We need a robot welding arm for shops that MIG-weld brackets and small frames by hand today and can't find enough welders. It stands on its own pedestal on the floor beside the fixtures. Plan on 1,500 a year. It has six axes, carries 12 kg at the tool flange with the torch included, and reaches 1,420 mm from its turning axis to the wrist centre. The load's centre can sit 100 mm in front of the flange and 50 mm off its axis. Seams lie 700 to 1,000 mm above the floor, and with the torch pointing straight down we need them out to 1.1 m from the turning axis. It should swing at least 150° each way to serve a fixture on both sides. Short seams mean a lot of moving about, so I want 200°/s from the three big axes and 350°/s from the wrist.

Hoses slung outside the arm catch on clamps and burn through. The torch hose, up to 40 mm across, has to get from behind the elbow to the flange without hanging beside the forearm. Expect spatter, grinding dust and 0 to 45 °C. The wire should come back to the seam within half a millimetre.

Some things are fixed. Our cabinet gives 200 V three-phase from six servo amplifiers, through a size 24B connector. Some customers bolt the arm straight to their own frames, with four M16 on a 250 mm square. Tools fit a 63 mm pilot with eight M4 on a 56.5 mm circle and a 4 mm pin. The torch kit's collision sensor has a 70 mm spigot and four M5 on 85 mm. Keep the arm under 150 kg so a small hoist can lift it, the whole thing under 300 kg, and the foot within 550 mm square.

---

**Where the joints go**

The seam height comes first. The torch's neck bends 22°, so with the nozzle pointing straight down the wrist centre stands 565 mm above the wire's end and 186 mm to one side of it. Over a seam at 1,000 mm that puts the wrist at 1,565 mm. An arm on the floor with its shoulder at 450 mm would reach only 150 + √(1,270² − 1,115²) + 186 ≈ 944 mm there, even with the neck turned outward. A 560 mm pedestal lifts the shoulder to 1,010 mm, and the same arm reaches 150 + √(1,270² − 555²) + 186 ≈ 1,478 mm.

I set the shoulder 150 mm in front of the turning axis. The upper arm is 600 mm long. The forearm runs 640 mm forward and 200 mm above the elbow axis, which is 670 mm in a straight line. Together they make 1,420 mm. With the shoulder on the turning axis, the links would need another 150 mm, all of it lever on J2.

**Torque, axis by axis**

Stretched level, the load's centre is 1.47 m from J2: 12 × 9.81 × 1.47 = 173 N m. I estimate the upper arm at 17 kg, the elbow at 15.5 kg, and the forearm and wrist at 12.5 kg. They add about 290 N m, so J2 holds about 460 N m. Its reducer is rated at 500 and peaks at 1,250. At 120:1 and 80% efficiency the motor gives 5.2 N m for the rated 500, against 8 at stall. J3 holds about 175 N m of its 245. J1 carries no weight in torque; its 490 N m, with 1,225 at peak, is for acceleration.

In the wrist, the load's 200 mm lever puts 23.5 N m on J5, and the hand's own weight adds about 1. J6 is driven through a shaft on the J5 axis, so its 6 N m also lands on J5 when the load's offset lies to the wrong side. That makes 30.4 N m, and J5 gives 0.8 N m × 65.9 × 0.6 = 31.6 N m. J4 must hold the same load when the hand is bent square. The forearm and wrist lie to one side of its axis and add about 7 N m by estimate, a quarter turn from the load's 200 mm lever, so the worst is √(24.5² + 13²) ≈ 28 N m. J4 gives 0.8 × 61.4 × 0.6 = 29.5 N m. This is why each of these drives has a 19-tooth spur pinion: with 20 teeth, and one less on its wheel, J5 would give 29 N m and J4 27.5, a little under their loads. J6 needs 6 N m and has 20.

J1 to J3 use bought cycloidal reducers, whose own bearings carry the links. J1's is hollow. Its motor stands 99 mm to one side, and the cables rise through a pipe of 52 mm bore. A motor on the axis would force them round the outside of a joint that turns ±170°.

**Keeping the middle free for the hose**

This decides the elbow and wrist. A hollow cycloidal reducer would suit J4, but the one in J1, with a 66 mm hole, is 222 mm across, and the elbow drum is only 170 mm over its flats. So J4 gets a hypoid ring gear round a 65 mm passage, with its pinion standing upright below and the motor under that. One crossed roller bearing, 90 × 130 × 16, carries the forearm.

Inside the passage a fixed acetal tube of 45 mm bore holds the hose. The wrist motors' wires lie round it, inside an acetal liner. The tube ends in a wall cast across the forearm, which keeps spatter out of the motor bay.

The J5 and J6 motors lie one behind the other along the forearm's side. Putting them behind the elbow would mean drive shafts through J4, in the room the hose needs. The wrist hangs from one side only; a fork's second cheek would close the scoop where the hose comes out. J5 has a hypoid set of 36:1. J6 has one of 30:1 and a pair of mitre gears, the second cut on the hollow tool flange, whose bore is 50 mm.

The pinions push along their axes: at 55 N m, J5's pushes with 55 / 0.0229 = 2.4 kN. Matched angular contact pairs take that, with needles behind the wrist pinions' teeth.

**Castings, plate and steel**

The base is sand-cast iron, since its weight sits low. The turret and elbow casing are sand-cast A356-T6, because their crossing rooms need cores. The upper arm, forearm, wrist case and tilting housing are gravity die cast in the same alloy. At 1,500 a year a permanent mould pays there, and sand cores still form the hollow arm and forearm. These shapes need draft, and machining stock wherever a bearing or reducer sits.

The upper arm is a hollow box, 110 × 62 mm at the waist with walls of about 14 mm. J2's peak of 1,250 N m puts about 15 MPa in it, so stiffness rules.

The pedestal is S235: laser-cut plates welded to a sawn 160 × 160 × 8 box, its top milled after welding. The same 1,250 N m tilts the column by 1.25e6 × 511 / (210,000 × 1.88e7) = 0.16 mrad, or 0.2 mm at 1.27 m.

Gears are 16MnCr5, case-hardened. The hypoid rings and pinions are ground on their seats and lapped in pairs. Shafts and rings are turned C45, and covers over the J1 to J3 motors are vacuum-formed ABS. Motors, reducers, bearings, seals and torch are bought.

**Cables and stops**

The harness has 570 mm free between its clamps in J1, so it twists rather than bends. It then loops past the shoulder and elbow in a sleeve, with a sheet steel cover along the upper arm. The wrist bundles have 382 and 410 mm free through J4, and part at plugs behind the elbow.

J2 and J3 run into rubber buffers on steel pins, renewed after a crash. J1 has only tapped holes for optional stop blocks.

**Building and servicing it**

The pedestal is welded, then the base goes on with its reducer and pipe already in. The turret follows, then the upper arm with both its reducers, the J2 and J1 motors, and the elbow unit with the forearm shell. The two wrist motors are built on their plate and slide into the forearm from the front; the hose tube enters from behind, and the wrist gearbox closes the end. Covers and torch come last. For service, the wrist comes off with its motors once the link plugs are parted, the bundles' clips behind the elbow are undone and the hose tube is drawn out. Grease and oil are filled with the port on the far side of the gears open.

**Check against the brief**

- Reach: met, 1,420 mm. Torch vertical: met, 1,478 mm at the highest seam with the neck turned outward and 1,106 mm with it turned back, and more at lower seams.
- 12 kg at the stated offset: not shown yet, with little to spare for a long hold in the wrist's worst poses, where J5 needs 30.4 N m of its 31.6 and J4 28 of its 29.5. That clears the load by only 4 to 5%, so the efficiency of both drives, and their motors' torque at 45 °C, must be measured before release. Their peaks are held to 55 N m. J2 holds 460 of 500. All of these rest on estimated masses and efficiencies, so the links must be weighed too.
- Swing: met, ±170°. Without the optional blocks, only the controller protects the J1 cables. J4 has no hard stop, so the same holds for the wrist's wires. The blocks must become standard and J4 needs a stop, unless the buyer, still to be asked, settles for the controller's limits.
- Speed: met by the ratings for each axis alone, at least 225°/s on the big axes and 390°/s in the wrist. J6's drive must also follow J5, so both at 350°/s the wrong way ask 700°/s of its 575. For that J6 needs a lower ratio.
- Hose of 40 mm: met for size, 45 mm at the narrowest place up to the flange. Its life in bending is to be tested, and with the torch fitted J5 must stay within ±140°.
- Half a millimetre: missed where the load on J4 or J5 changes flanks, otherwise to be tested. The lash of J5's hypoid set, 0.015 mm and up to 0.021 with run-out, lets the wire move 0.021 / 22.9 × 593 = 0.54 mm, and its two pairs of spur gears add about 0.2 mm. J4's set gives 0.035 / 38.5 × 593 = 0.54 mm with the torch square to the forearm, and its spur gears about 0.1 mm more. J4's set needs that lash because its warm casing carries the pinion toward the ring. Gravity usually holds one flank, but not in every pose. Where both axes change flanks at once, it comes to √(0.74² + 0.64²) = 0.98 mm. So the programming manual must have J4 and J5 come to each seam from the same side in teaching as in welding, and the torch turned about its wire where their load would change flanks on the way. Whether that keeps the wire within half a millimetre has to be tested, and so has whether J4's set runs free in a warm casing. The miss stays open: both drives need less lash, or the buyer must agree to program that way, which we have yet to ask.
- Spatter, dust and 0 to 45 °C: to be tested. The gear rooms have lip seals and O-rings.
- Cabinet, frame bolts, tool flange and sensor: met, with six 200 V motors on a 24B socket, four 18 mm holes on a 250 mm square, a 63 mm pilot with eight M4 on 56.5 mm and a 4 mm pin hole, and a 70 mm seat with four M5 on 85 mm.
- Mass: met by estimate, 130 kg for the arm and 258 kg in all. Foot: met, 500 mm square.

Two more weak spots. J2's reducer is built to order, and its rating is an estimate until one has run. The J5 ring gear drives by friction under fourteen M3 screws: at 2 kN each, 14 × 2,000 × 0.12 × 0.023 = 77 N m against a peak of 55. So they must be tightened to 1.5 N m with a driver that checks each one; even at a friction of 0.16 in the thread and under the head, that gives 1,500 / 0.68 = 2.2 kN.

design.py (build123d, millimetres) builds the pieces and their assembly, and ends with product, the parts list, where each made piece names the folder of its shop programs. Its other words: bodies: what moves as one, the first standing still; joins: how the copies of a body hold; joints: a tree, each at 0 in the pose drawn; loops: pins that close a linkage; couples: gears, screws, belts and cables; order: each copy with the way it comes from, and how far; show: about six seconds of the product at work; stands: false if it is held, hung or bolted down; mounted: what a wall, door or bench holds; yearly: how many are made in a year; spec: the ratings, loads, sizes and flows of such a product; drives: what moves each axis; tools: tool points with their payload; harnesses: wires and cables with their ends, holds and runs, cut to length; tolerances: datums, sizes and fits that matter, by piece. Part 1 of 5:

FILE: design.py
"""Six-axis welding arm with a hollow wrist, 12 kg payload and 1420 mm reach, on its pedestal."""
import math
from collections import namedtuple
from functools import cache

from build123d import *


# ---------------------------------------------------------------- axes
PEDESTAL = 560
SHOULDER = (-150, 450)  # J2, x and z from the middle of the mounting face
UPPER_ARM = 600  # J2 to J3
ELBOW_RISE = 200  # J3 to J4
FOREARM = 640  # J3 to the wrist centre
FOREARM_ROOT = -183  # the forearm's rear face, from J3
HAND = 100  # wrist centre to flange
MIDDLE = (0, 0)
J4_AXIS = (0, ELBOW_RISE)

DRAFT = 2
FORM_DRAFT = 2.6
SAND_DRAFT = 1.2
STOCK = 2.5  # on cast faces that are machined
LEAD_IN = 0.5
EDGE_BREAK = 0.5  # on the free edges of thick plates
PLAY = 0.04  # off the diameter of a spigot
TIGHT = 0.01  # on the seats of a ball bearing, whose rings also lie against shoulders
DOWEL_GRIP, IRON_GRIP = 0.02, 0.01  # cast iron bears less than aluminium and steel
DOWEL_SLIP = 0.02  # in the piece that slides over a pair of dowels
CUP_GRIP = 0.03  # R6, the seat of a drawn cup needle bearing in light metal
MILLED_FIT = 0.03  # on seats too large for the boring head, which are milled round with a finish pass and gauged
MARK, MARK_DEPTH = 2, 1.5  # a pair of witness marks lines up across each axis at its zero
SHIM = 0.5  # nominal; each is picked from ground rings in steps of 0.005 to set a mesh or a preload
SHIM_ROOM = 0.3  # under a clamp ring, so that it bears on the bearing with any pack
PLUG_SEAT, PLUG_HEAD = 16, 3  # seal bolts of the grease and oil ports
PITCH = {3: 0.5, 4: 0.7, 5: 0.8, 6: 1, 8: 1.25, 10: 1.5, 12: 1.75, 16: 2, 20: 1.5}
CLEAR = {3: 3.4, 4: 4.5, 5: 5.5, 6: 6.6, 8: 9, 10: 11, 16: 18}


def polar(r, angle, centre=MIDDLE):
    return centre[0] + r * math.cos(math.radians(angle)), centre[1] + r * math.sin(math.radians(angle))


def circle_of(d, angles, centre=MIDDLE):
    return [polar(d / 2, angle, centre) for angle in angles]


def even(count, first=0):
    return [first + 360 * k / count for k in range(count)]


def corners(a0, a1, b0, b1):
    return [(a0, b0), (a1, b0), (a1, b1), (a0, b1)]


def square(side, centre=MIDDLE):
    return corners(centre[0] - side / 2, centre[0] + side / 2, centre[1] - side / 2, centre[1] + side / 2)


def clipped(a0, a1, b0, b1, c):
    """A rectangle with its corners cut off."""
    return [(a0 + c, b0), (a1 - c, b0), (a1, b0 + c), (a1, b1 - c), (a1 - c, b1), (a0 + c, b1), (a0, b1 - c), (a0, b0 + c)]


def hexagon(flats):
    return circle_of(flats / math.cos(math.pi / 6), even(6))


def octagon(flats, centre=MIDDLE):
    return circle_of(flats / math.cos(math.pi / 8), even(8, 22.5), centre)


# ---------------------------------------------------------------- bought drives
Motor = namedtuple("Motor", "side flat flange body coder length pilot pilot_h circle screw shaft shoulder shaft_end key key_h end_screw rotor socket")
LARGE = Motor(side=130, flat=55, flange=12, body=160, coder=80, length=188, pilot=110, pilot_h=6, circle=145, screw=8,
              shaft=19, shoulder=15, shaft_end=55, key=6, key_h=2.5, end_screw=6, rotor=56, socket=30)
MEDIUM = Motor(side=90, flat=34, flange=9, body=108, coder=86, length=130, pilot=80, pilot_h=4, circle=100, screw=6,
               shaft=14, shoulder=10, shaft_end=30, key=5, key_h=2, end_screw=5, rotor=40, socket=21)
SMALL = Motor(side=60, flat=26, flange=6, body=82, coder=57, length=100, pilot=50, pilot_h=3, circle=70, screw=4,
              shaft=9, shoulder=15, shaft_end=25, key=3, key_h=1.2, end_screw=3, rotor=26, socket=11)

# Two-stage cycloidal reducers; heights run from the carrier's mounting face. That of J2 is built to order, as large as the arm's boss; its rating is an estimate.
Reducer = namedtuple("Reducer", "od carrier spigot hole case base disc top pins throw crank module sun planet post case_screw case_holes screw holes dowel case_dowel mark")
J1_REDUCER = Reducer(od=222, carrier=176, spigot=184, hole=66, case=(5, 5, 63, 69), base=21, disc=11, top=61, pins=58, throw=1.1,
                     crank=18, module=1.25, sun=60, planet=33, post=30,
                     case_screw=8, case_holes=circle_of(208, (22.5, 67.5, 112.5, 143, -22.5, -67.5, -112.5, -148)),
                     screw=10, holes=circle_of(140, [a + b for a in even(3, 60) for b in (-25, 0, 25)]),
                     dowel=(78, 0), case_dowel=(104, 0), mark=45)
J2_REDUCER = Reducer(od=164, carrier=124, spigot=135, hole=34, case=(12, 23, 45, 55), base=20, disc=11, top=58, pins=40, throw=1.1,
                     crank=15, module=1, sun=18, planet=54, post=20,
                     case_screw=6, case_holes=circle_of(148, even(16, 11.25)),
                     screw=10, holes=circle_of(84, [a + b for a in even(3, 60) for b in (-27.5, 0, 27.5)]),
                     dowel=(49, 0), case_dowel=(74, 0), mark=-90)
J3_REDUCER = Reducer(od=133, carrier=96, spigot=111, hole=22, case=(12, 22, 42, 50), base=18, disc=9, top=52, pins=40, throw=0.9,
                     crank=12, module=0.8, sun=18, planet=54, post=16,
                     case_screw=5, case_holes=circle_of(123, even(16, 11.25)),
                     screw=8, holes=circle_of(60, [a + b for a in even(3, 60) for b in (-30, 0, 30)]),
                     dowel=polar(35, 15), case_dowel=(61.5, 0), mark=-90)
# One dowel clocks each carrier and each case to its link. Where a spigot centres the two, it is pressed into the reducer and enters a radial slot of the link.
CLOCK_PIN, CLOCK_PIN_LENGTH, PIN_IN_REDUCER = 5, 16, 7.5
CLOCK_SEAT_DEPTH, SLOT_TRAVEL = CLOCK_PIN_LENGTH - PIN_IN_REDUCER + 0.5, 0.3
RING_PIN = 5
CRANK_GEAR_WIDTH = 8
CRANKS = even(3)

# ---------------------------------------------------------------- gears
BACKLASH = 0.06  # off each spur tooth
J1_MODULE, J1_PINION, J1_CENTRE = 1.5, 28, 104
WRIST_PINION, WRIST_WHEEL, J4_WHEEL = 19, 29, 53  # the spur gears of J4 to J6 have module 1
J5_FIRST_PINION, J5_FIRST_WHEEL = 30, 36
PINION_WIDTH = 10.5
BEVEL_MODULE, BEVEL_TEETH = 2, 38
OUTPUT_BACKLASH = 0.015  # of the wrist's hypoid sets, and off each mitre tooth; the mesh shims set it, and run-out moves it by 0.006 each way
J4_BACKLASH = 0.035  # set at room temperature; as the elbow casing warms, it carries the pinion toward the ring

# High-ratio hypoid sets. The pinion is a helix that lies off centre, and the ring's flanks are generated from it.
# After hardening their mounting faces are ground true to the teeth; then they are lapped in pairs, and stay paired.
Hypoid = namedtuple("Hypoid", "teeth starts pitch radius addendum offset inner outer tip end crest neck lash")
J4_HYPOID = Hypoid(teeth=44, starts=2, pitch=5.5, radius=8.5, addendum=1.3, offset=28, inner=110, outer=140, tip=46, end=66, crest=56, neck=76, lash=J4_BACKLASH)
J5_HYPOID = Hypoid(teeth=36, starts=1, pitch=4, radius=6.5, addendum=0.9, offset=-20, inner=70, outer=86, tip=27.5, end=40, crest=34, neck=45, lash=OUTPUT_BACKLASH)
J6_HYPOID = Hypoid(teeth=30, starts=1, pitch=4, radius=6.5, addendum=0.9, offset=17, inner=47, outer=60, tip=12.5, end=26, crest=19, neck=31, lash=OUTPUT_BACKLASH)

# ---------------------------------------------------------------- bearings and seals (bore, outside, width)
B6800, B7202, B6001, B6814 = (10, 19, 5), (15, 35, 11), (12, 28, 8), (70, 90, 10)
B7004_PAIR = (20, 42, 24)  # back to back; it takes the J4 pinion's thrust both ways, and the 6001 under the wheel floats
B7201_PAIR, HK1516 = (12, 32, 20), (15, 21, 16)  # each wrist pinion: a matched pair back to back for its thrust, and needles behind its teeth
J4_BEARING, J5_BEARING, J6_BEARING = (90, 130, 16), (60, 76, 8), (70, 86, 8)
PIPE_SEAL, J4_SEAL, J5_SEAL, J6_SEAL, J6_REAR_SEAL = (60, 75, 8), (100, 120, 8), (65, 76, 5), (63, 75, 6), (54, 61, 4)
DRIVE_SEAL, J4_REAR_SEAL = (10, 16, 4), (70, 85, 8)
CORD, CORD_STEP, CORD_ROOM = 1.5, 1.15, 4.2  # each O-ring lies in a step or groove that squeezes it by 23%

# ---------------------------------------------------------------- end stops of J2 and J3
# A lug of the upper arm meets each buffer close above the seat of its steel pin. Buffer and pin are renewed after a crash.
BUMPER, BUMPER_BORE, BUMPER_HEIGHT = 40, 21, 23
STOP_PIN, STOP_GRIP, J2_STOP_SEAT, J3_STOP_SEAT = 22, 0.04, 42, 22


# ---------------------------------------------------------------- ways of building
def spot(axis, point, level):
    """A place from its level along an axis and its other two coordinates, in the order x, y, z."""
    place = list(point)
    place.insert("XYZ".index(axis[-1]), level)
    return Vector(*place)


def at(axis, point=MIDDLE, level=0, turn=0):
    """Puts a piece's own z along an axis such as "Y" or "-X"."""
    way = spot(axis, MIDDLE, -1 if axis[0] == "-" else 1)
    return Plane(spot(axis, point, level), x_dir=spot(axis, polar(1, turn), 0), z_dir=way).location


def grown(points, by):
    """An anticlockwise outline with every side moved outward."""
    moved = []
    for before, here, after in zip(points[-1:] + points[:-1], points, points[1:] + points[:1]):
        a, b = (Vector(here) - Vector(before)).normalized(), (Vector(after) - Vector(here)).normalized()
        reach = by / (1 + a.dot(b))
        moved.append((here[0] + (a.Y + b.Y) * reach, here[1] - (a.X + b.X) * reach))
    return moved


def section(axis, level, points, radius=0):
    """A flat outline across an axis, with one radius for all corners or one for each."""
    places = [spot(axis, point, level) for point in points]
    face = Face(Wire.make_polygon(places))
    radii = radius if isinstance(radius, list) else [radius] * len(points)
    for r in sorted(set(radii) - {0}):
        face = face.fillet_2d(r, [v for v in face.vertices() if any(q == r and (Vector(v) - p).length < 1e-5 for p, q in zip(places, radii))])
    return face


def lofted(axis, rows, radius=0):
    return Solid.make_loft([section(axis, level, points, radius).outer_wire() for level, points in rows], ruled=True)


def prism(axis, points, start, end, radius=0):
    return Solid.extrude(section(axis, start, points, radius), spot(axis, MIDDLE, end - start))


def drafted(axis, points, start, end, radius=0, parting=0, draft=DRAFT):
    """An outline drawn at the parting, which narrows by the draft toward start and end."""
    levels = sorted({start, end} | ({parting} if min(start, end) < parting < max(start, end) else set()))
    return lofted(axis, [(level, grown(points, -abs(level - parting) * math.tan(math.radians(draft)))) for level in levels], radius)


def rod(axis, point, d, start, end, draft=0):
    """A round boss, d across at its start."""
    plane, length = Plane(at(axis if end > start else "-" + axis, point, start)), abs(end - start)
    if draft:
        return Solid.make_cone(d / 2, d / 2 - length * math.tan(math.radians(draft)), length, plane)
    return Solid.make_cylinder(d / 2, length, plane)


def steps(*rows):
    """Corners (diameter, z) from rows of (diameter, from, to)."""
    return [corner for d, start, end in rows for corner in ((d, start), (d, end))]


def broken(profile, edge=LEAD_IN):
    """A turned outline (diameter, z), up the outside and down the bore, as (radius, z) with its square outside corners chamfered."""
    points, out = [Vector(d / 2, z) for d, z in profile], []
    for before, here, after in zip(points[-1:] + points[:-1], points, points[1:] + points[:1]):
        a, b = here - before, after - here
        size = min(edge, a.length / 3, b.length / 3)
        if here.X and size > 0.14 and a.cross(b).Z > 0 and abs(a.dot(b)) < 1e-6:
            out += [here - a.normalized() * size, here + b.normalized() * size]
        else:
            out.append(here)
    return [(p.X, p.Y) for p in out]


def turned(profile, edge=LEAD_IN):
    return Solid.revolve(section("Y", 0, broken(profile, edge)), 360, Axis.Z)


def facet(a, b, axis):
    """Cuts the part in hand along the line from a to b, seen along an axis, and keeps what lies to the left."""
    split(bisect_by=Plane(spot(axis, a, 0), z_dir=spot(axis, (a[1] - b[1], b[0] - a[0]), 0)), keep=Keep.TOP)


# A machined feature enters at start and ends at end, along an axis.
# drill: through; tap: blind thread; tap through; sink: counterbore; ream; mill: round pocket; bore: seat with a lead-in;
# face: an outline cleared with corners of d / 2; slot: from point to point; groove: a ring between two diameters;
# outline: milled round, leaving corners of radius d; mark: a slot of the cutter's width; cove: a groove with a fillet at the foot of its inner wall.
COVE = 4
Cut = namedtuple("Cut", "kind axis points d start end")


def cutters(cut):
    kind, axis, points, d, start, end = cut
    depth, inward = abs(end - start), axis if end > start else "-" + axis
    if kind == "face":
        return [prism(axis, points, start, end, d / 2)]
    if kind == "outline":
        return [prism(axis, grown(points, 3), start, end) - prism(axis, points, start, end, d)]
    if kind in ("slot", "mark"):
        a, b = Vector(points[0]), Vector(points[1])
        along = (b - a).normalized() * (d / 2)
        across = Vector(-along.Y, along.X)
        p = [spot(axis, (q.X, q.Y), start) for q in (a + across, a - along, a - across, b - across, b + along, b + across)]
        rim = Wire([Edge.make_three_point_arc(*p[:3]), Edge.make_line(p[2], p[3]), Edge.make_three_point_arc(*p[3:]), Edge.make_line(p[5], p[0])])
        return [Solid.extrude(Face(rim), spot(axis, MIDDLE, end - start))]
    if kind == "cove":
        rim = section("Y", 0, corners(d[0] / 2, d[1] / 2, 0, depth), [0, 0, 0, COVE])
        return [Solid.revolve(rim, 360, Axis.Z).moved(at(inward, points[0], start))]
    if kind == "groove":
        profile = steps((d[1], 0, depth), (d[0], depth, 0))
    elif kind == "tap":
        floor = depth + 2 * PITCH[d]
        profile = steps((d, 0, depth), (d - PITCH[d], depth, floor), (0, floor, 0))
    elif kind == "ream":
        profile = steps((d, 0, depth), (d - 0.2, depth, depth + 0.6), (0, depth + 0.6 + 0.18 * (d - 0.2), 0))
    elif kind == "bore":
        profile = [(d + 2 * LEAD_IN, 0), (d, LEAD_IN), (d, depth), (0, depth), (0, 0)]
    else:
        profile = steps((d, 0, depth), (0, depth, 0))
    tool = turned(profile, 0)
    return [tool.moved(at(inward, point, start)) for point in points]


def machine(cuts):
    for cut in cuts:
        add(cutters(cut), mode=Mode.SUBTRACT)


def sealed_seat(axis, point, d, start, depth):
    """A spigot's seat with a step for the O-ring at its mouth."""
    step = start + math.copysign(CORD_STEP, depth)
    return [Cut("mill", axis, [point], d + CORD_ROOM, start, step), Cut("bore", axis, [point], d, step, start + depth)]


def face_groove(axis, point, d, start, way):
    """For an O-ring of bore d between two flat faces."""
    return Cut("groove", axis, [point], (d - 1.5, d + 3.5), start, start + way * CORD_STEP)


def port(axis, points, face, end, sunk):
    """A spot-faced hole for a seal bolt."""
    return [Cut("sink", axis, points, PLUG_SEAT, face + math.copysign(sunk, face - end), face), Cut("tap through", axis, points, 8, face, end)]


def long_port(axis, point, face, end):
    """A seal bolt's thread, and the drilling that leads on from it."""
    way = math.copysign(1, end - face)
    return [Cut("tap", axis, [point], 8, face, face + way * 10), Cut("drill", axis, [point], 6, face + way * 10, end)]


def stop_seats(points, face, depth, back):
    """For the stop pins, which are driven out through the hole behind them."""
    return [Cut("bore", "Y", points, STOP_PIN - STOP_GRIP, face, face - depth), Cut("drill", "Y", points, 8, face - depth, back)]


def clock_slot(axis, point, face, way, centre=MIDDLE, pin=CLOCK_PIN, depth=CLOCK_SEAT_DEPTH):
    """Holds a dowel by its flanks only, and leaves the centring to the spigot."""
    radius, heading = math.hypot(*point), math.degrees(math.atan2(point[1], point[0]))
    return Cut("slot", axis, [polar(radius + side * SLOT_TRAVEL, heading, centre) for side in (-1, 1)], pin + MILLED_FIT, face, face + way * depth)


def witness(axis, radii, face, way, centre=MIDDLE, angle=90):
    """A witness mark, which runs out over the edge of a face."""
    return Cut("mark", axis, [polar(r, angle, centre) for r in radii], MARK, face, face + way * MARK_DEPTH)


def motor_holes(motor, centre=MIDDLE):
    return circle_of(motor.circle, even(4, 45), centre)


def lathe_piece(profile, cuts=()):
    with BuildPart() as piece:
        revolve(section("Y", 0, broken(profile)), Axis.Z)
        machine(cuts)
    return piece.part


def plate_piece(axis, outline, start, end, radius, cuts=()):
    with BuildPart() as piece:
        extrude(section(axis, start, outline, radius), end - start, dir=spot(axis, MIDDLE, 1))
        machine(cuts)
    return piece.part


# ---------------------------------------------------------------- pedestal
PLATE, TOP_PLATE = 25, 24  # the top is milled flat under the base's feet after welding
TOP_EDGE = EDGE_BREAK + PLATE - TOP_PLATE  # its edge stays broken where it is milled
FOOT_OUTLINE, TOP_OUTLINE = clipped(-250, 250, -250, 250, 20), clipped(-150, 150, -150, 150, 20)
COLUMN, COLUMN_WALL, COLUMN_CORNER = 160, 8, 24
COLUMN_HEIGHT = PEDESTAL - PLATE - TOP_PLATE
GUSSET = 20
GUSSET_OUTLINE = [(10, 0), (170, 0), (170, 75), (70, COLUMN_HEIGHT), (10, COLUMN_HEIGHT), (0, COLUMN_HEIGHT - 10), (0, 10)]
FOOT_RIM, TOP_RIM, GUSSET_RIM = FOOT_OUTLINE + FOOT_OUTLINE[:1], TOP_OUTLINE + TOP_OUTLINE[:1], GUSSET_OUTLINE[1:4]  # the sides that aren't welded
BASE_BOLTS = square(250)
FOOT_CUTS = [Cut("drill", "Z", square(420) + [MIDDLE], 26, PLATE, 0)]  # floor anchors and the column's vent
BASE_DOWELS, BASE_DOWEL = [(-90, 125), (90, -125)], 8  # an exchanged arm stands where the last one stood
TOP_VENTS = Cut("drill", "Z", [(0, -55), (0, 55)], CLEAR[8], PLATE, 0)
TOP_CUTS = [*(Cut("face", "Z", corners(x - 60, x + 60, -165, 165), 20, PLATE, TOP_PLATE) for x in (-105, 105)),
            Cut("tap through", "Z", BASE_BOLTS, 16, TOP_PLATE, 0), Cut("ream", "Z", BASE_DOWELS, BASE_DOWEL - DOWEL_GRIP, TOP_PLATE, TOP_PLATE - 11.5)]


def pedestal_plate(outline, rim, thickness, cuts=(), upper_edge=EDGE_BREAK):
    with BuildPart() as plate:
        extrude(section("Z", 0, outline), thickness, dir=(0, 0, 1))
        for z, size in ((0, EDGE_BREAK), (thickness, upper_edge)):
            free = Wire.make_polygon([(x, y, z) for x, y in rim], close=False)
            chamfer([edge for edge in plate.edges() if free.distance_to(edge.center()) < 0.01], size)
        machine(cuts)
    return plate.part


def make_pedestal_foot():
    with BuildPart() as foot:
        add(pedestal_plate(FOOT_OUTLINE, FOOT_RIM, PLATE, FOOT_CUTS))
        chamfer(foot.edges().filter_by(GeomType.CIRCLE).group_by(Axis.Z)[-1], EDGE_BREAK)
    return foot.part


def make_pedestal_top():
    return pedestal_plate(TOP_OUTLINE, TOP_RIM, PLATE, [TOP_VENTS, *TOP_CUTS], TOP_EDGE)


def make_pedestal_gusset():
    return pedestal_plate(GUSSET_OUTLINE, GUSSET_RIM, GUSSET)


def make_pedestal_column():
    with BuildPart() as column:
        with BuildSketch():
            RectangleRounded(COLUMN, COLUMN, COLUMN_CORNER)
            RectangleRounded(COLUMN - 2 * COLUMN_WALL, COLUMN - 2 * COLUMN_WALL, COLUMN_CORNER - COLUMN_WALL, mode=Mode.SUBTRACT)
        extrude(amount=COLUMN_HEIGHT)
    return column.part


# ---------------------------------------------------------------- base; origin in the middle of the mounting face
BASE_TOP, BASE_DECK, BASE_REAR, BASE_FOOT = 215, 193, 94, 14
BASE_WALL = 13
BASE_CONE_X = -30
BASE_ROWS = [(-10, 130), (207, 105), (230, 96)]  # z, half width
BASE_PAD, BASE_WINDOW = corners(-76, 76, 28, 196), corners(-60, 60, 42, 180)
PLATE_SCREWS = [(y, z) for y in (-68, 68) for z in (38, 112, 186)]
PIPE_FLANGE, PIPE_FOOT, PIPE_RING = 80, BASE_TOP - 16, 87
J1_OUTLET, J1_OUTLET_FACE = (20, 205.5), BASE_REAR - 3  # grease goes in above the reducer and comes out here, under it
J1_STOP_RADIUS = 128  # tapped holes in the rib and under the turret's lug take the optional J1 stop blocks
BASE_EARTH_Z, BASE_EARTH_FACE = 168, 74
BASE_EARTH_AT = [(y, BASE_EARTH_Z) for y in (5, -8, -21)]  # the supply's earth, the encoders' screens and the connector plate's strap
BASE_CLIP_SCREW, BASE_CLIP_FACE = (10, 92), -120  # clamps the harness on the fixed side of J1
BASE_CUTS = [
    Cut("face", "Z", square(330), 20, -9, 0),
    Cut("sink", "Z", BASE_BOLTS, 28, 22, BASE_FOOT),
    Cut("face", "Z", corners(-160, 120, -125, 125), 20, BASE_TOP + 9, BASE_TOP),
    Cut("bore", "Z", [MIDDLE], PIPE_FLANGE, BASE_TOP, PIPE_FOOT),
    Cut("drill", "Z", J1_REDUCER.holes, CLEAR[10], BASE_TOP, BASE_DECK - STOCK),
    Cut("sink", "Z", J1_REDUCER.holes, 18, BASE_DECK - 12, BASE_DECK),
    Cut("ream", "Z", BASE_DOWELS, BASE_DOWEL, 0, 10),
    Cut("ream", "Z", [J1_REDUCER.dowel], CLOCK_PIN - IRON_GRIP, BASE_TOP, BASE_TOP - CLOCK_SEAT_DEPTH),
    Cut("tap", "Z", [(-J1_STOP_RADIUS, 0)], 10, BASE_TOP, BASE_TOP - 16),
    witness("Z", (108, 132), BASE_TOP, -1, angle=J1_REDUCER.mark),
    face_groove("Z", MIDDLE, PIPE_RING, BASE_TOP, -1),
    Cut("drill", "Z", BASE_BOLTS, CLEAR[16], BASE_FOOT, 0),
    Cut("tap", "X", PLATE_SCREWS, 5, BASE_REAR, BASE_REAR - 8),
    Cut("tap", "X", BASE_EARTH_AT, 5, BASE_EARTH_FACE, BASE_EARTH_FACE - 10),
    Cut("tap", "X", [BASE_CLIP_SCREW], 5, BASE_CLIP_FACE, BASE_CLIP_FACE - 10),
]
J1_OUTLET_CUTS = [Cut("face", "Z", square(32, (J1_OUTLET_FACE + 16, J1_OUTLET[0])), 10, BASE_TOP, J1_OUTLET[1] - 8.5), *long_port("X", J1_OUTLET, J1_OUTLET_FACE, 30)]


def base_cone(inset, rear):
    """A half cone in front, with flat sides running back to a rounded rear."""
    with BuildPart() as cone:
        for z, half in BASE_ROWS:
            r = half - inset
            with BuildSketch(Plane.XY.offset(z)) as outline:
                with BuildLine():
                    ThreePointArc((BASE_CONE_X, r), (BASE_CONE_X - r, 0), (BASE_CONE_X, -r))
                    Polyline((BASE_CONE_X, -r), (rear, -r), (rear, r), (BASE_CONE_X, r))
                make_face()
                fillet(outline.vertices().group_by(Axis.X)[-1], 30 - inset / 2)
        loft(ruled=True)
    return cone.part


@cache
def base_skin():
    with BuildPart() as feet:
        for x0, x1 in ((-144, -50), (50, 144)):
            add(drafted("Y", corners(x0, x1, -5.5, 19), -150, 150, 3, draft=SAND_DRAFT))
        add(prism("Z", corners(-146, 146, -141.5, 141.5), -10, 30, 22), mode=Mode.INTERSECT)
    with BuildPart() as skin:
        add(base_cone(0, BASE_REAR))
        add(drafted("Y", corners(-139, BASE_REAR - 1, 3, BASE_TOP + 5.5), -140, 140, draft=SAND_DRAFT), mode=Mode.INTERSECT)
        add(drafted("Y", [(-120, 150), (-120, BASE_TOP + 4), (-142, BASE_TOP + 4), (-141, 175), (-136, 150)], -11, 11, 2))  # stop rib
        add(prism("X", BASE_PAD, BASE_REAR - 14, BASE_REAR, 8))
        add(feet.part)
    return skin.part


@cache
def base_core():
    with BuildPart() as core:
        add(base_cone(BASE_WALL, BASE_REAR - BASE_WALL))
        add(prism("Y", corners(-139 + BASE_WALL, 120, -30, BASE_DECK - STOCK), -140, 140, 8), mode=Mode.INTERSECT)
        add(rod("Z", MIDDLE, 58, BASE_DECK - 10, BASE_TOP + 35))
        add(prism("X", BASE_WINDOW, 60, BASE_REAR + 12, 10))
        add(prism("X", corners(-28, 12, BASE_EARTH_Z - 8, BASE_TOP), 56, BASE_EARTH_FACE, 6), mode=Mode.SUBTRACT)  # earth boss
        add(rod("X", BASE_CLIP_SCREW, 28, -135, BASE_CLIP_FACE, 10), mode=Mode.SUBTRACT)
    return core.part


def make_base():
    with BuildPart() as base:
        add(base_skin())
        add(base_core(), mode=Mode.SUBTRACT)
        machine(BASE_CUTS + J1_OUTLET_CUTS)
    return base.part


# ---------------------------------------------------------------- turret; origin on J1, in the mounting face
TURRET_FOOT = BASE_TOP + J1_REDUCER.case[2]
DECK = 359
SKIRT = [(272, 265), (272, 292), (266, 300), (208, 335), (0, 335), (0, 265)]
SHOULDER_WALL = [(-155, 283), (-45, 283), (-45, 395), (-67, 510), (-88, 531), (-212, 531), (-233, 510), (-233, 390)]
SHOULDER_RIB = [(-216, 382), (-156, 306), (-100, 306), (-100, 320), (-150, 320), (-206, 391)]
STOP_BLOCK = [(-148, 322), (-47, 314), (-47, 396), (-52, 413), (-74, 414), (-101, 380), (-148, 366)]  # each J2 stop is struck toward the other
J1_MOTOR = (0, -J1_MODULE * (J1_PINION + J1_CENTRE) / 2)
J2_MOTOR_FACE, J2_WEB, J2_CARRIER = -5, 15, 35
J1_CASE_SEAT, J1_BEARING_Z, PIPE_SEAL_Z = 298, 314, 346
SKIRT_PADS = [(-53, 289), (53, 289)]
EYEBOLT_SEATS = [((J1_STOP_RADIUS, 0), 320), ((-100, 17), 529)]  # on the rear lug and on the shoulder
GREASE_PORT, GREASE_FACE = (0, 307), -147
J1_VENT, J1_VENT_FACE = (0, 297), 127
J2_OUTLET, J2_OUTLET_FACE = (-175, 8.5), 527  # on the motor's side of the reducer
COVER_BOSS, COVER_FOOT = (-150, -21), 293  # under the rib
J2_STOPS, STOP_FACE = circle_of(209, (-34, -76), SHOULDER), 51
TURRET_CLAMP, TURRET_CLAMP_Z = (43, 92), 332
CLAMP_SPAN, CLAMP_RISE = 58, 26  # conduit holder: between its screws, and from its foot to its middle
TURRET_CLAMP_SCREWS = circle_of(CLAMP_SPAN, (0, 180), TURRET_CLAMP)
BRACKET_SCREWS, J2_CLIP_SCREW = [(54, -10), (54, 26)], (-70, 440)
TURRET_CUTS = [
    Cut("face", "Z", square(300), 20, TURRET_FOOT - 9, TURRET_FOOT),
    *sealed_seat("Z", MIDDLE, J1_REDUCER.spigot + MILLED_FIT, TURRET_FOOT, 7),
    clock_slot("Z", J1_REDUCER.case_dowel, TURRET_FOOT, 1),
    Cut("tap", "Z", [(J1_STOP_RADIUS, 0)], 10, TURRET_FOOT, TURRET_FOOT + 15),
    Cut("tap", "Z", [COVER_BOSS], 5, COVER_FOOT + 3, COVER_FOOT + 12),
    Cut("mill", "Z", [MIDDLE], 100, J1_BEARING_Z - 6, J1_BEARING_Z - 1),
    Cut("bore", "Z", [MIDDLE], B6814[1] - TIGHT, J1_BEARING_Z - 1, J1_BEARING_Z + B6814[2]),
    Cut("face", "Z", [(-85, -185), (85, -185), (85, 70), (-40, 70), (-40, -27), (-85, -27)], 20, DECK + 9, DECK),
    *sealed_seat("Z", J1_MOTOR, LARGE.pilot, DECK, -7),
    Cut("mill", "Z", [J1_MOTOR], 50, 333, 288),
    Cut("bore", "Z", [MIDDLE], PIPE_SEAL[1], DECK, PIPE_SEAL_Z),
    Cut("tap", "Z", motor_holes(LARGE, J1_MOTOR), 8, DECK, DECK - 15),
    Cut("tap", "Z", BRACKET_SCREWS, 6, DECK, DECK - 16),
    *(cut for seat, z in EYEBOLT_SEATS for cut in (Cut("sink", "Z", [seat], 22, z + 3, z), Cut("tap", "Z", [seat], 10, z, z - 16))),
    Cut("sink", "Z", [J2_OUTLET], PLUG_SEAT, J2_OUTLET_FACE + 4, J2_OUTLET_FACE),
    *long_port("Z", J2_OUTLET, J2_OUTLET_FACE, 488),
    Cut("face", "Z", corners(-5, 92, 70, 118), 20, TURRET_CLAMP_Z + 8, TURRET_CLAMP_Z),
    Cut("tap", "Z", TURRET_CLAMP_SCREWS, 5, TURRET_CLAMP_Z, TURRET_CLAMP_Z - 12),
    Cut("sink", "Z", J1_REDUCER.case_holes, 17, DECK - 7, J1_CASE_SEAT),
    Cut("drill", "Z", J1_REDUCER.case_holes, CLEAR[8], TURRET_FOOT, J1_CASE_SEAT),
    Cut("face", "Y", square(140, SHOULDER), 20, J2_MOTOR_FACE - 3, J2_MOTOR_FACE),
    *sealed_seat("Y", SHOULDER, LARGE.pilot, J2_MOTOR_FACE, 7),
    Cut("mill", "Y", [SHOULDER], 104, J2_MOTOR_FACE + 7, J2_WEB),
    Cut("mill", "Y", [SHOULDER], 40, J2_WEB, J2_CARRIER + 7),
    Cut("tap", "Y", motor_holes(LARGE, SHOULDER), 8, J2_MOTOR_FACE, J2_MOTOR_FACE + 15),
    Cut("tap", "Y", [J2_CLIP_SCREW], 5, J2_MOTOR_FACE - STOCK, J2_MOTOR_FACE + 8),
    *port("Y", [GREASE_PORT], GREASE_FACE, -122, 4),
    Cut("tap", "Y", SKIRT_PADS, 8, -133, -120),
    Cut("mill", "Y", [SHOULDER], 140, J2_CARRIER + 7, J2_CARRIER + 3),
    Cut("bore", "Y", [SHOULDER], J2_REDUCER.carrier, J2_CARRIER + 3, J2_CARRIER),
    face_groove("Y", SHOULDER, LARGE.pilot, J2_CARRIER, -1),
    clock_slot("Y", J2_REDUCER.dowel, J2_CARRIER, -1, SHOULDER),
    witness("Y", (74, 83), J2_CARRIER + 3 + STOCK, -1, SHOULDER),
    Cut("drill", "Y", [(SHOULDER[0] + x, SHOULDER[1] + z) for x, z in J2_REDUCER.holes], CLEAR[10], J2_CARRIER, J2_WEB),
    Cut("sink", "Y", J2_STOPS, BUMPER + 2, STOP_FACE + 3, STOP_FACE),
    *stop_seats(J2_STOPS, STOP_FACE, J2_STOP_SEAT, J2_MOTOR_FACE - STOCK),
    Cut("tap", "Y", SKIRT_PADS, 8, 133, 120),
    *port("Y", [J1_VENT], J1_VENT_FACE, 112, 10),
]


@cache
def turret_skin():
    with BuildPart() as rib:
        add(drafted("Y", SHOULDER_RIB, -50, 0, 3))
        facet((-4, 382), (-50, 315), "X")
    with BuildPart() as skin:
        revolve(section("Y", 0, broken(SKIRT, 0)), Axis.Z)
        add(drafted("Y", corners(-150, 150, TURRET_FOOT - 5.8, 329), -140, 140), mode=Mode.INTERSECT)
        add(drafted("Y", corners(-71, 71, 318, DECK + 8), -166, 44, 6))  # deck, with the J1 motor's seat
        add(drafted("Y", [(-16, 284), (16, 284), (40, 330), (-40, 330)], GREASE_FACE - STOCK, 0, 6))  # pinion well
        for x, _ in SKIRT_PADS:
            add(drafted("Y", corners(x - 21, x + 21, 273, 311), -133, 133, 5))
        add(drafted("Y", corners(105, 142, 285, 321), -22, 22, 4))  # rear lug
        add(drafted("Y", corners(2, 84, 300, TURRET_CLAMP_Z + 6), 0, 108, 4))  # conduit holder's pad
        add(drafted("Y", SHOULDER_WALL, J2_MOTOR_FACE - STOCK, J2_CARRIER + 3 + STOCK, 12))
        add(rib.part)
        add(drafted("Y", corners(COVER_BOSS[0] - 7, -120, COVER_FOOT + 2.6, 314), -29, 0, 3))
        add(drafted("Y", STOP_BLOCK, J2_CARRIER, STOP_FACE + STOCK, 8, parting=J2_CARRIER))
        add(rod("Y", SHOULDER, 99, -9, J2_WEB - STOCK, DRAFT), mode=Mode.SUBTRACT)
    return skin.part


TURRET_ROOM = steps((172, 245, J1_BEARING_Z - 4), (82, J1_BEARING_Z - 4, 338), (66, 338, DECK + 35), (0, DECK + 35, 245))
PINION_ROOM = steps((45, 290.5, 330), (104, 330, DECK + 12), (0, DECK + 12, 290.5))


def turret_core():
    with BuildPart() as core:
        add(turned(steps((230, 290, 307), (0, 307, 290)), 4))
        add(prism("Z", corners(-58, 58, -90, -25), 300, 336, 8) - rod("Z", MIDDLE, 108, 290, 340))
        add(prism("Z", corners(-132, -100, -10, 26), 293, 315, 8))
        add([rod("Z", hole, 25, 280, 340) for hole in J1_REDUCER.case_holes], mode=Mode.SUBTRACT)
        add(turned(TURRET_ROOM, 3))
        add(turned(PINION_ROOM, 3).moved(at("Z", J1_MOTOR)))
    return core.part


def make_turret():
    with BuildPart() as turret:
        add(turret_skin())
        add(turret_core(), mode=Mode.SUBTRACT)
        machine(TURRET_CUTS)
    return turret.part


# ---------------------------------------------------------------- turret covers
COVER_WALL, COVER_EDGE = 2.5, 5
COVER_SEAM, COVER_TOP = -9, 560
COVER_GRIP = 3.4  # wall and draft under a screw
COVER_REAR = [(116, 322), (146, 410), (146, 503), (71, COVER_TOP), (-39, COVER_TOP)]
MOTOR_COVER = [(-167, COVER_FOOT), (-108, COVER_FOOT), (-78, 322), *COVER_REAR, (-90, 532), (-215, 532), (-237, 510), (-237, 386)]
MOTOR_COVER_FACE = -200
MOTOR_COVER_FACETS = [((-97, MOTOR_COVER_FACE), (73, -180), "Z"), ((73, -180), (143, -105), "Z"), ((-232, -170), (-214, MOTOR_COVER_FACE), "Z"),
                      ((-178, 527), (MOTOR_COVER_FACE, 508), "X"), ((MOTOR_COVER_FACE, 347), (-180, 329), "X")]
BACK_COVER = [(-39, 322), *COVER_REAR, (-60, 548), (-39, 400)]
BACK_COVER_FACE, GUIDE_FACE = 52, 112
BACK_COVER_FACETS = [((146, 4), (57, BACK_COVER_FACE), "Z")]
GUIDE_FACETS = [((97, GUIDE_FACE - 1), (-36, 58), "Z")]  # it slopes away from the upper arm
GUIDE_BOX = [(-36, 352), (96, 352), (96, 426), (68, 498), (-36, 498)]
MOTOR_COVER_SCREWS, BACK_COVER_SCREWS = [(-5, -18), (50, -18)], [(-5, 3), (50, 3)]
STRAP = Pos(125.5, COVER_SEAM, 350) * Rot(0, 108.8, 0)  # ties the two covers together on their slanted rear wall
STRAP_SCREWS = circle_of(18, (270, 90))
MOTOR_COVER_TIE, BACK_COVER_TIE = (Cut("drill", "Z", [screw], CLEAR[5], 0, -5) for screw in STRAP_SCREWS)
MOTOR_COVER_CUTS = [
    Cut("mill", "Z", [MIDDLE], 276, 285, 333),
    Cut("face", "Z", corners(-75, 75, -170, 10), 12, 285, 333),
    Cut("drill", "Z", MOTOR_COVER_SCREWS, CLEAR[5], COVER_TOP, COVER_TOP - 5),
    Cut("drill", "Z", [COVER_BOSS], CLEAR[6], COVER_FOOT, COVER_FOOT + 5),
]
BACK_COVER_CUTS = [
    Cut("face", "Z", corners(-60, 140, -25, 70), 12, 315, 333),
    Cut("face", "Z", corners(-60, 86, -25, 54), 12, 333, 372),
    Cut("face", "Z", corners(3, 86, 40, 125), 12, 333, 376),
    Cut("slot", "Y", [(TURRET_CLAMP[0], 340), (TURRET_CLAMP[0], TURRET_CLAMP_Z + CLAMP_RISE)], 56, GUIDE_FACE - 6, 74),
    Cut("drill", "Z", BACK_COVER_SCREWS, CLEAR[5], COVER_TOP, COVER_TOP - 5),
]


def cover_form(outline, rim, face, facets, inset):
    """A drafted hood from its rim to its face; with an inset, the room inside it."""
    way = math.copysign(1, face - rim)
    with BuildPart() as form:
        foot = rim - 2 * way * inset
        add(drafted("Y", grown(outline, -0.9 * inset), foot, face - way * inset, parting=foot, draft=FORM_DRAFT))
        for a, b, axis in facets:
            shift = Vector(a[1] - b[1], b[0] - a[0]).normalized() * inset
            facet((a[0] + shift.X, a[1] + shift.Y), (b[0] + shift.X, b[1] + shift.Y), axis)
        fillet([edge for edge in form.edges() if abs(edge.center().Y - foot) > 0.1], COVER_EDGE - inset)
    return form.part


def motor_cover_form(inset):
    return cover_form(MOTOR_COVER, COVER_SEAM - 0.25, MOTOR_COVER_FACE, MOTOR_COVER_FACETS, inset)


def back_cover_form(inset):
    with BuildPart() as form:
        add(cover_form(BACK_COVER, COVER_SEAM + 0.25, BACK_COVER_FACE, BACK_COVER_FACETS, inset))
        add(cover_form(GUIDE_BOX, COVER_SEAM + 0.25, GUIDE_FACE, GUIDE_FACETS, inset))
    return form.part


def shell_piece(form, cuts, tie=None):
    with BuildPart() as shell:
        add(form(0))
        add(form(COVER_WALL), mode=Mode.SUBTRACT)
        machine(cuts)
        if tie:
            add([STRAP * tool for tool in cutters(tie)], mode=Mode.SUBTRACT)
    return shell.part


def make_turret_motor_cover():
    return shell_piece(motor_cover_form, MOTOR_COVER_CUTS, MOTOR_COVER_TIE)


def make_turret_back_cover():
    return shell_piece(back_cover_form, BACK_COVER_CUTS, BACK_COVER_TIE)


# ---------------------------------------------------------------- upper arm; origin on J2
J3_CARRIER = 58
ARM_J2_FACE, ARM_J3_FACE = J2_CARRIER + J2_REDUCER.case[2], J3_CARRIER + J3_REDUCER.case[2]
ARM_BACK, ARM_EDGE = 184, 5
ARM_ROWS = [  # z, half width, inner face, outer face
    (0, 82, ARM_J2_FACE - STOCK, 138), (30, 82, ARM_J2_FACE - STOCK, 138), (65, 82, ARM_J2_FACE - STOCK, 149), (99, 76, ARM_J2_FACE - STOCK, 160),
    (200, 55, 122, ARM_BACK), (482, 55, 122, ARM_BACK), (506, 59, 108, ARM_BACK), (523, 62, ARM_J3_FACE - STOCK, 179),
    (565, 69, ARM_J3_FACE - STOCK, 166), (UPPER_ARM, 69, ARM_J3_FACE - STOCK, 158)]
ARM_ROOM = [(50, 64, 102, 132), (85, 64, 102, 143), (101, 62, 92, 148), (200, 40, 136, 171), (482, 40, 136, 171), (523, 48, 112, 165), (534, 50, 118, 156), (556, 54, 118, 150)]
ARM_WINDOWS = [(0, 260), (0, 440)]  # core holes under the cable cover
ARM_LUGS = [(MIDDLE, 90, 20, 88, 114, 96, 54), ((0, UPPER_ARM), 270, 24, 75, 102, 117, 66)]  # the stops of J2 and J3: centre, heading, half angle, radii, root, face
ARM_PADS, ARM_PAD_FACE = [corners(x - 9, x + 9, 44, 70) for x in (-71, 71)], 141
ARM_PLUGS, ELBOW_PLUG = [(-40, 0), (40, 0)], (0, UPPER_ARM)
ARM_PLUG_FACE, ELBOW_PLUG_FACE = 130, 150
J2_WELL, J3_WELL = 118, 138  # floors of the grease rooms
COVER_POSTS = corners(-27, 27, 220, 499)
ARM_EARTH_AT = (27, 370)
LOWER_CLAMP, LOWER_CLAMP_Y = (0, 133), 165
UPPER_CLAMP, UPPER_CLAMP_Y, UPPER_CLAMP_TURN = (6, 558), 163, 15
LOWER_CLAMP_SCREWS = circle_of(CLAMP_SPAN, (0, 180), LOWER_CLAMP)
UPPER_CLAMP_SCREWS = circle_of(CLAMP_SPAN, even(2, UPPER_CLAMP_TURN), UPPER_CLAMP)
J3_CASE_HOLES = [(x, UPPER_ARM + z) for x, z in J3_REDUCER.case_holes]
ARM_GATE = (0, 101)
ARM_RECESSES = [Cut("mill", "Y", ARM_PLUGS, 30, ARM_ROWS[0][3] + 4, ARM_PLUG_FACE + 1), Cut("mill", "Y", [ELBOW_PLUG], 30, ARM_ROWS[-1][3] + 6, ELBOW_PLUG_FACE + 1)]
ARM_CUTS = [
    Cut("mill", "Y", [ARM_GATE], 30, ARM_LUGS[0][-1] - 7, ARM_LUGS[0][-1]),
    Cut("mill", "Y", [MIDDLE], 172, ARM_J2_FACE - 3, ARM_J2_FACE),
    *sealed_seat("Y", MIDDLE, J2_REDUCER.spigot + MILLED_FIT, ARM_J2_FACE, 25),
    Cut("tap", "Y", J2_REDUCER.case_holes, 6, ARM_J2_FACE, ARM_J2_FACE + 15),
    clock_slot("Y", J2_REDUCER.case_dowel, ARM_J2_FACE, 1),
    Cut("mill", "Y", [(0, UPPER_ARM)], 144, ARM_J3_FACE - 3, ARM_J3_FACE),
    *sealed_seat("Y", (0, UPPER_ARM), J3_REDUCER.spigot + MILLED_FIT, ARM_J3_FACE, 22),
    Cut("tap", "Y", J3_CASE_HOLES, 5, ARM_J3_FACE, ARM_J3_FACE + 12),
    clock_slot("Y", J3_REDUCER.case_dowel, ARM_J3_FACE, 1, (0, UPPER_ARM)),
    *port("Y", ARM_PLUGS, ARM_PLUG_FACE, J2_WELL, 2),
    *port("Y", [ELBOW_PLUG], ELBOW_PLUG_FACE, J3_WELL, 2),
    Cut("tap", "Y", COVER_POSTS + [ARM_EARTH_AT], 5, ARM_BACK, ARM_BACK - 9),
    Cut("slot", "Y", circle_of(CLAMP_SPAN + 12, (0, 180), LOWER_CLAMP), 24, LOWER_CLAMP_Y + 9, LOWER_CLAMP_Y),
    Cut("tap through", "Y", LOWER_CLAMP_SCREWS, 5, LOWER_CLAMP_Y, 152),
    Cut("slot", "Y", circle_of(CLAMP_SPAN + 12, even(2, UPPER_CLAMP_TURN), UPPER_CLAMP), 24, UPPER_CLAMP_Y + 12, UPPER_CLAMP_Y),
    Cut("tap", "Y", UPPER_CLAMP_SCREWS, 5, UPPER_CLAMP_Y, UPPER_CLAMP_Y - 12),
]


def arm_side(half, inner, outer):
    """One side of the arm's section: a drafted flank and a broad chamfer."""
    shoulder = half - (outer - 18 - inner) * math.tan(math.radians(DRAFT))
    return [(half, inner), (shoulder, outer - 18), (half - 18, outer)]


@cache
def upper_arm_skin():
    with BuildPart() as skin:
        add(lofted("Z", [(z, arm_side(*row) + [(-x, y) for x, y in arm_side(*row)[::-1]]) for z, *row in ARM_ROWS], ARM_EDGE))
        for (z, half, inner, outer), way in ((ARM_ROWS[0], 1), (ARM_ROWS[-1], -1)):
            side = section("Z", z, [(0, inner), *arm_side(half, inner, outer), (0, outer)], [0, ARM_EDGE, ARM_EDGE, ARM_EDGE, 0])
            revolve(side, Axis((0, 0, z), (0, way, 0)), 180)
        add([drafted("Y", pad, 120, ARM_PAD_FACE, 3, parting=120) for pad in ARM_PADS])
        for centre, heading, half, r0, r1, root, face in ARM_LUGS:
            for y, grow in ((face, 0), (root, 1.5)):
                with BuildSketch(Plane.XZ.offset(-y)) as lug:
                    with BuildLine():
                        inside = CenterArc(centre, r0 - grow, heading - half - grow, 2 * (half + grow))
                        outside = CenterArc(centre, r1 + grow, heading - half - grow, 2 * (half + grow))
                        Line(inside @ 0, outside @ 0)
                        Line(inside @ 1, outside @ 1)
                    make_face()
                    fillet(lug.vertices(), 7 + grow)
            loft(ruled=True)
        add(rod("Y", MIDDLE, J2_REDUCER.spigot - 2 * STOCK, 70, J2_WELL, DRAFT), mode=Mode.SUBTRACT)
        add(rod("Y", (0, UPPER_ARM), J3_REDUCER.spigot - 2 * STOCK, 90, J3_WELL, DRAFT), mode=Mode.SUBTRACT)
    return skin.part


@cache
def upper_arm_core():
    with BuildPart() as core:
        add(lofted("Z", [(z, corners(-half, half, inner, outer)) for z, half, inner, outer in ARM_ROOM], 8))
        add([rod("Y", MIDDLE, J2_REDUCER.od - 5, 70, 190), rod("Y", (0, UPPER_ARM), J3_REDUCER.od - 5, 70, 190)], mode=Mode.SUBTRACT)
        add([rod("Y", window, 40, 160, ARM_BACK + 30, DRAFT) for window in ARM_WINDOWS])
    return core.part

def make_upper_arm():
    with BuildPart() as arm:
        add(upper_arm_skin())
        add(upper_arm_core(), mode=Mode.SUBTRACT)
        machine(ARM_RECESSES + ARM_CUTS)
    return arm.part


# ---------------------------------------------------------------- elbow casing; origin on J3
DRUM_REAR, DRUM_KNEE, DRUM_FRONT = -78, -140, FOREARM_ROOT + 1
DRUM, DRUM_NOSE = 170, 134  # over flats
GEAR_BOX_FLOOR = 65
GEAR_BOX = [(-145, -68), (-52, -68), (-50, 0), (-52, 58), (-145, 58), (-177, 28), (-178, 0), (-177, -38)]
NECK = [(-141, -56), (-86, -56), (-84, 0), (-86, 56), (-141, 56), (-161, 30), (-162, 0), (-161, -30)]
ELBOW_WEB = [(-30, 70), (-123, 90), (-123, 10), (-68, -44), (-30, -44)]
WEB_FACE = 36
J3_WEB = 42
J3_PAD_FRONT = -49  # the J3 motor's face and the gear box's floor are both milled up to here
J3_STOP = polar(88, 140)  # one bumper meets the upper arm's lug, about 2 degrees past each end of the range
DRUM_SIDE_SCREWS, DRUM_SIDE = [(-91, ELBOW_RISE + 24), (-91, ELBOW_RISE - 24)], 90
J4_PINION_AT = (-123, -J4_HYPOID.offset)
J4_MOTOR = polar((WRIST_PINION + J4_WHEEL) / 2, 0, J4_PINION_AT)
J4_BEARING_X, J4_SEAL_X, J4_ROOM = -144, -172, 150
J4_WHEEL_ROOF, J4_PAIR_Z = 88, 92
J4_RETAINER_SCREWS = circle_of(50, even(4, 45))
J4_CLAMP_SCREWS, J4_COVER_SCREWS = circle_of(140, even(8, 22.5)), circle_of(168, even(8, 22.5))
J4_PLATE_SCREWS = [(-169, -26), (-153, 22), (-84, 22), (-62, 10), (-150, -54)]
J4_PLATE_DOWELS = [(-168, 2), (-70, 22)]
GUARD_SCREWS, GUARD_FACE = [(-110, 82), (-66, 82)], -86
J4_GLASS, J4_GLASS_FACE = (-123, ELBOW_RISE + 26), -88
J4_FILLER, DRUM_PAD = (-107, 0), ELBOW_RISE + 90
J3_OUTLET, J3_OUTLET_FACE = (0, 18), -46
SHELF_BOSSES, SHELF_TOP = [(-20, 10), (30, 10)], 80
J4_CLIP_SCREW, J4_CLIP_SEAT = (-57, -14), 100.5
J3_COVER_POSTS = [(-12, 70.5), (38, 70.5)]
ELBOW_CLAMP_SCREWS, ELBOW_CLAMP_FACE = [(-103, 46), (-103, 70)], 61
ELBOW_CUTS = [
    Cut("face", "Y", corners(-135, 70, -70, 100), 20, J3_CARRIER + 7, J3_CARRIER + 3),
    Cut("bore", "Y", [MIDDLE], J3_REDUCER.carrier, J3_CARRIER + 3, J3_CARRIER),
    face_groove("Y", MIDDLE, MEDIUM.pilot, J3_CARRIER, -1),
    Cut("drill", "Y", J3_REDUCER.holes, CLEAR[8], J3_CARRIER, J3_WEB - 3),
    clock_slot("Y", (J3_REDUCER.dowel[0], -J3_REDUCER.dowel[1]), J3_CARRIER, -1),
    witness("Y", (66, 79), J3_CARRIER + 3, -1),
    *stop_seats([J3_STOP], ELBOW_CLAMP_FACE, J3_STOP_SEAT, WEB_FACE),
    Cut("tap", "Y", DRUM_SIDE_SCREWS, 6, DRUM_SIDE, DRUM_SIDE - 10),
    Cut("tap", "Y", ELBOW_CLAMP_SCREWS, 6, ELBOW_CLAMP_FACE, ELBOW_CLAMP_FACE - 16),
    Cut("face", "Y", corners(J3_PAD_FRONT, 70, -70, 90), 16, -4, 0),
    *sealed_seat("Y", MIDDLE, MEDIUM.pilot, 0, 5),
    Cut("mill", "Y", [MIDDLE], 76, 5, J3_WEB),
    Cut("sink", "Y", [MIDDLE], 28, J3_WEB, J3_CARRIER + 1),
    Cut("tap", "Y", motor_holes(MEDIUM), 6, 0, 13),
    Cut("tap", "Y", J3_COVER_POSTS, 5, 0, 11),
    Cut("sink", "Y", GUARD_SCREWS, 24, GUARD_FACE - 3, GUARD_FACE),
    Cut("tap", "Y", GUARD_SCREWS, 5, GUARD_FACE, GUARD_FACE + 11),
    Cut("sink", "Y", [J4_GLASS], 38, J4_GLASS_FACE - 3, J4_GLASS_FACE),
    Cut("tap through", "Y", [J4_GLASS], 20, J4_GLASS_FACE, -56),
    Cut("tap", "Y", DRUM_SIDE_SCREWS, 6, -DRUM_SIDE, 10 - DRUM_SIDE),
    Cut("mill", "X", [J4_AXIS], 188, DRUM_REAR + 7, DRUM_REAR),
    *sealed_seat("X", J4_AXIS, J4_ROOM, DRUM_REAR, J4_BEARING_X - SHIM_ROOM - DRUM_REAR),
    Cut("bore", "X", [J4_AXIS], J4_BEARING[1] + MILLED_FIT, J4_BEARING_X - SHIM_ROOM, J4_BEARING_X - J4_BEARING[2] - SHIM),
    Cut("tap", "X", [(y, ELBOW_RISE + z) for y, z in J4_COVER_SCREWS], 5, DRUM_REAR, DRUM_REAR - 11),
    Cut("mill", "X", [J4_AXIS], 156, DRUM_FRONT - 7, DRUM_FRONT),
    Cut("bore", "X", [J4_AXIS], J4_SEAL[1], DRUM_FRONT, J4_SEAL_X),
    witness("X", (63, 74), DRUM_FRONT, 1, J4_AXIS),
    Cut("face", "Z", corners(-195, J3_PAD_FRONT, -85, WEB_FACE - 1), 20, GEAR_BOX_FLOOR - 6, GEAR_BOX_FLOOR),
    Cut("mill", "Z", [J4_PINION_AT], 58, GEAR_BOX_FLOOR, J4_WHEEL_ROOF),
    Cut("sink", "Z", [J4_MOTOR], 26, GEAR_BOX_FLOOR, J4_WHEEL_ROOF),
    Cut("bore", "Z", [J4_PINION_AT], B7004_PAIR[1] + TIGHT, J4_WHEEL_ROOF, J4_PAIR_Z + B7004_PAIR[2]),  # a sliding fit
    Cut("sink", "Z", [J4_PINION_AT], 32, J4_PAIR_Z + B7004_PAIR[2], 150),
    Cut("tap", "Z", [(J4_PINION_AT[0] + x, J4_PINION_AT[1] + y) for x, y in J4_RETAINER_SCREWS], 4, J4_WHEEL_ROOF, J4_WHEEL_ROOF + 10),
    Cut("tap", "Z", J4_PLATE_SCREWS, 5, GEAR_BOX_FLOOR, GEAR_BOX_FLOOR + 12),
    Cut("ream", "Z", J4_PLATE_DOWELS, 5 - DOWEL_GRIP, GEAR_BOX_FLOOR, GEAR_BOX_FLOOR + 9),
    Cut("face", "Z", corners(-150, -62, -50, 50), 20, DRUM_PAD + 5, DRUM_PAD),
    *port("Z", [J4_FILLER], DRUM_PAD - PLUG_HEAD, ELBOW_RISE + 70, PLUG_HEAD),
    *port("Z", [J3_OUTLET], J3_OUTLET_FACE, -36, 3),
    Cut("sink", "Z", SHELF_BOSSES, 30, SHELF_TOP + 4, SHELF_TOP),
    Cut("tap", "Z", SHELF_BOSSES, 5, SHELF_TOP, SHELF_TOP - 11),
    Cut("sink", "Z", [polar(6, 180, J4_CLIP_SCREW)], 28, J4_CLIP_SEAT + 9, J4_CLIP_SEAT),
    Cut("tap", "Z", [J4_CLIP_SCREW], 5, J4_CLIP_SEAT, J4_CLIP_SEAT - 9),
    Cut("slot", "Z", [(-22, 24), (50, 24)], 17, SHELF_TOP + 3, 64),  # hides the J3 motor's cable
]
J4_CLAMP_THREADS = Cut("tap", "X", [(y, ELBOW_RISE + z) for y, z in J4_CLAMP_SCREWS], 4, J4_BEARING_X - SHIM_ROOM, J4_BEARING_X - 12)


def drum_section(flats):
    """Eight sides, with a ridge along the parting at top and bottom."""
    p, ridge = octagon(flats, J4_AXIS), flats / 2 + 1.3
    return [*p[:2], (0, ELBOW_RISE + ridge), *p[2:6], (0, ELBOW_RISE - ridge), *p[6:]]


@cache
def elbow_skin():
    with BuildPart() as drum:
        rows = [(DRUM_FRONT - 8, drum_section(DRUM_NOSE - 6)), (DRUM_KNEE, drum_section(DRUM)), (DRUM_REAR + 8, drum_section(DRUM))]
        add(lofted("X", rows, [10, 10, 0, 10, 10, 10, 10, 0, 10, 10]))
        add(drafted("Y", corners(DRUM_FRONT - 5, DRUM_REAR + 5.5, 90, 310), -100, 100), mode=Mode.INTERSECT)
    with BuildPart() as box:
        add(prism("Z", GEAR_BOX, 50, 110, [10, 6, 0, 6, 10, 10, 0, 10]))
        add(drafted("Y", [(-185, 60), (-45, 60), (-45, 88), (-62, 101), (-95, 106), (-172, 106), (-185, 96)], -75, 75, 8), mode=Mode.INTERSECT)
    back = J3_CARRIER + 3 + STOCK
    with BuildPart() as skin:
        add(drum.part)
        add(prism("Z", NECK, 95, 160, [10, 6, 0, 6, 10, 10, 0, 10]))
        add(box.part)
        add(drafted("Y", corners(-137, DRUM_REAR + 4, 275, DRUM_PAD + 3), -31, 31, 2))  # equipment pad
        for side in (1, -1):
            add(drafted("Y", corners(-102, -80, ELBOW_RISE - 35, ELBOW_RISE + 35), side * DRUM_SIDE, side * 70, 6, parting=side * 70))
        add([rod("Y", screw, 18, -60, GUARD_FACE - STOCK, DRAFT) for screw in GUARD_SCREWS])
        add(rod("Y", J4_GLASS, 36, -66, J4_GLASS_FACE - STOCK, DRAFT))
        add(drafted("Y", [(-48, -48), (48, -48), (48, 77), (-54, 77), (-54, 66), (-48, 60)], -STOCK, back, 4))  # J3 motor's pad and shelf
        add(rod("Y", MIDDLE, 110, WEB_FACE, back, DRAFT))
        add(drafted("Y", ELBOW_WEB, WEB_FACE, back, 8, parting=WEB_FACE))
        add(drafted("Y", corners(-70, -51, 84, J4_CLIP_SEAT + STOCK), J4_CLIP_SCREW[1] - 8, 0, 2))
        for x, _ in SHELF_BOSSES:
            add(drafted("Y", corners(x - 11, x + 11, 70, SHELF_TOP + STOCK), 0, 20, 2))
        add(rod("Y", MIDDLE, 70, -4, J3_WEB - STOCK, DRAFT), mode=Mode.SUBTRACT)
    return skin.part


ELBOW_ROOM = steps((J4_SEAL[1] - 6, DRUM_FRONT - 35, J4_BEARING_X + STOCK), (J4_ROOM - 2 * STOCK, J4_BEARING_X + STOCK, DRUM_REAR + 35), (0, DRUM_REAR + 35, DRUM_FRONT - 35))
NECK_ROOM = steps((53, 55, 85.5), (27, 85.5, 150), (0, 150, 55))
OIL_WELL = corners(-139, -105, -2, 18)


def elbow_core():
    with BuildPart() as core:
        add(turned(ELBOW_ROOM, 3).moved(at("X", J4_AXIS)))
        add(turned(NECK_ROOM, 3).moved(at("Z", J4_PINION_AT)))
        add(prism("Z", OIL_WELL, 55, 150, 9))
    return core.part


def make_elbow_casing():
    with BuildPart() as casing:
        add(elbow_skin())
        add(elbow_core(), mode=Mode.SUBTRACT)
        machine([*ELBOW_CUTS, J4_CLAMP_THREADS])
    return casing.part


J3_COVER_RIM, J3_COVER_FACE, J3_COVER_CHAMFER = -4, -140, 11
J3_COVER_CENTRE, J3_COVER_R, J3_COVER_FRONT = (20, -4), 62, -54
J3_COVER_SCREWS = [(-26, -18), (12, -18)]
J3_COVER_CUTS = [Cut("drill", "Z", J3_COVER_SCREWS, CLEAR[5], 58, 53)]
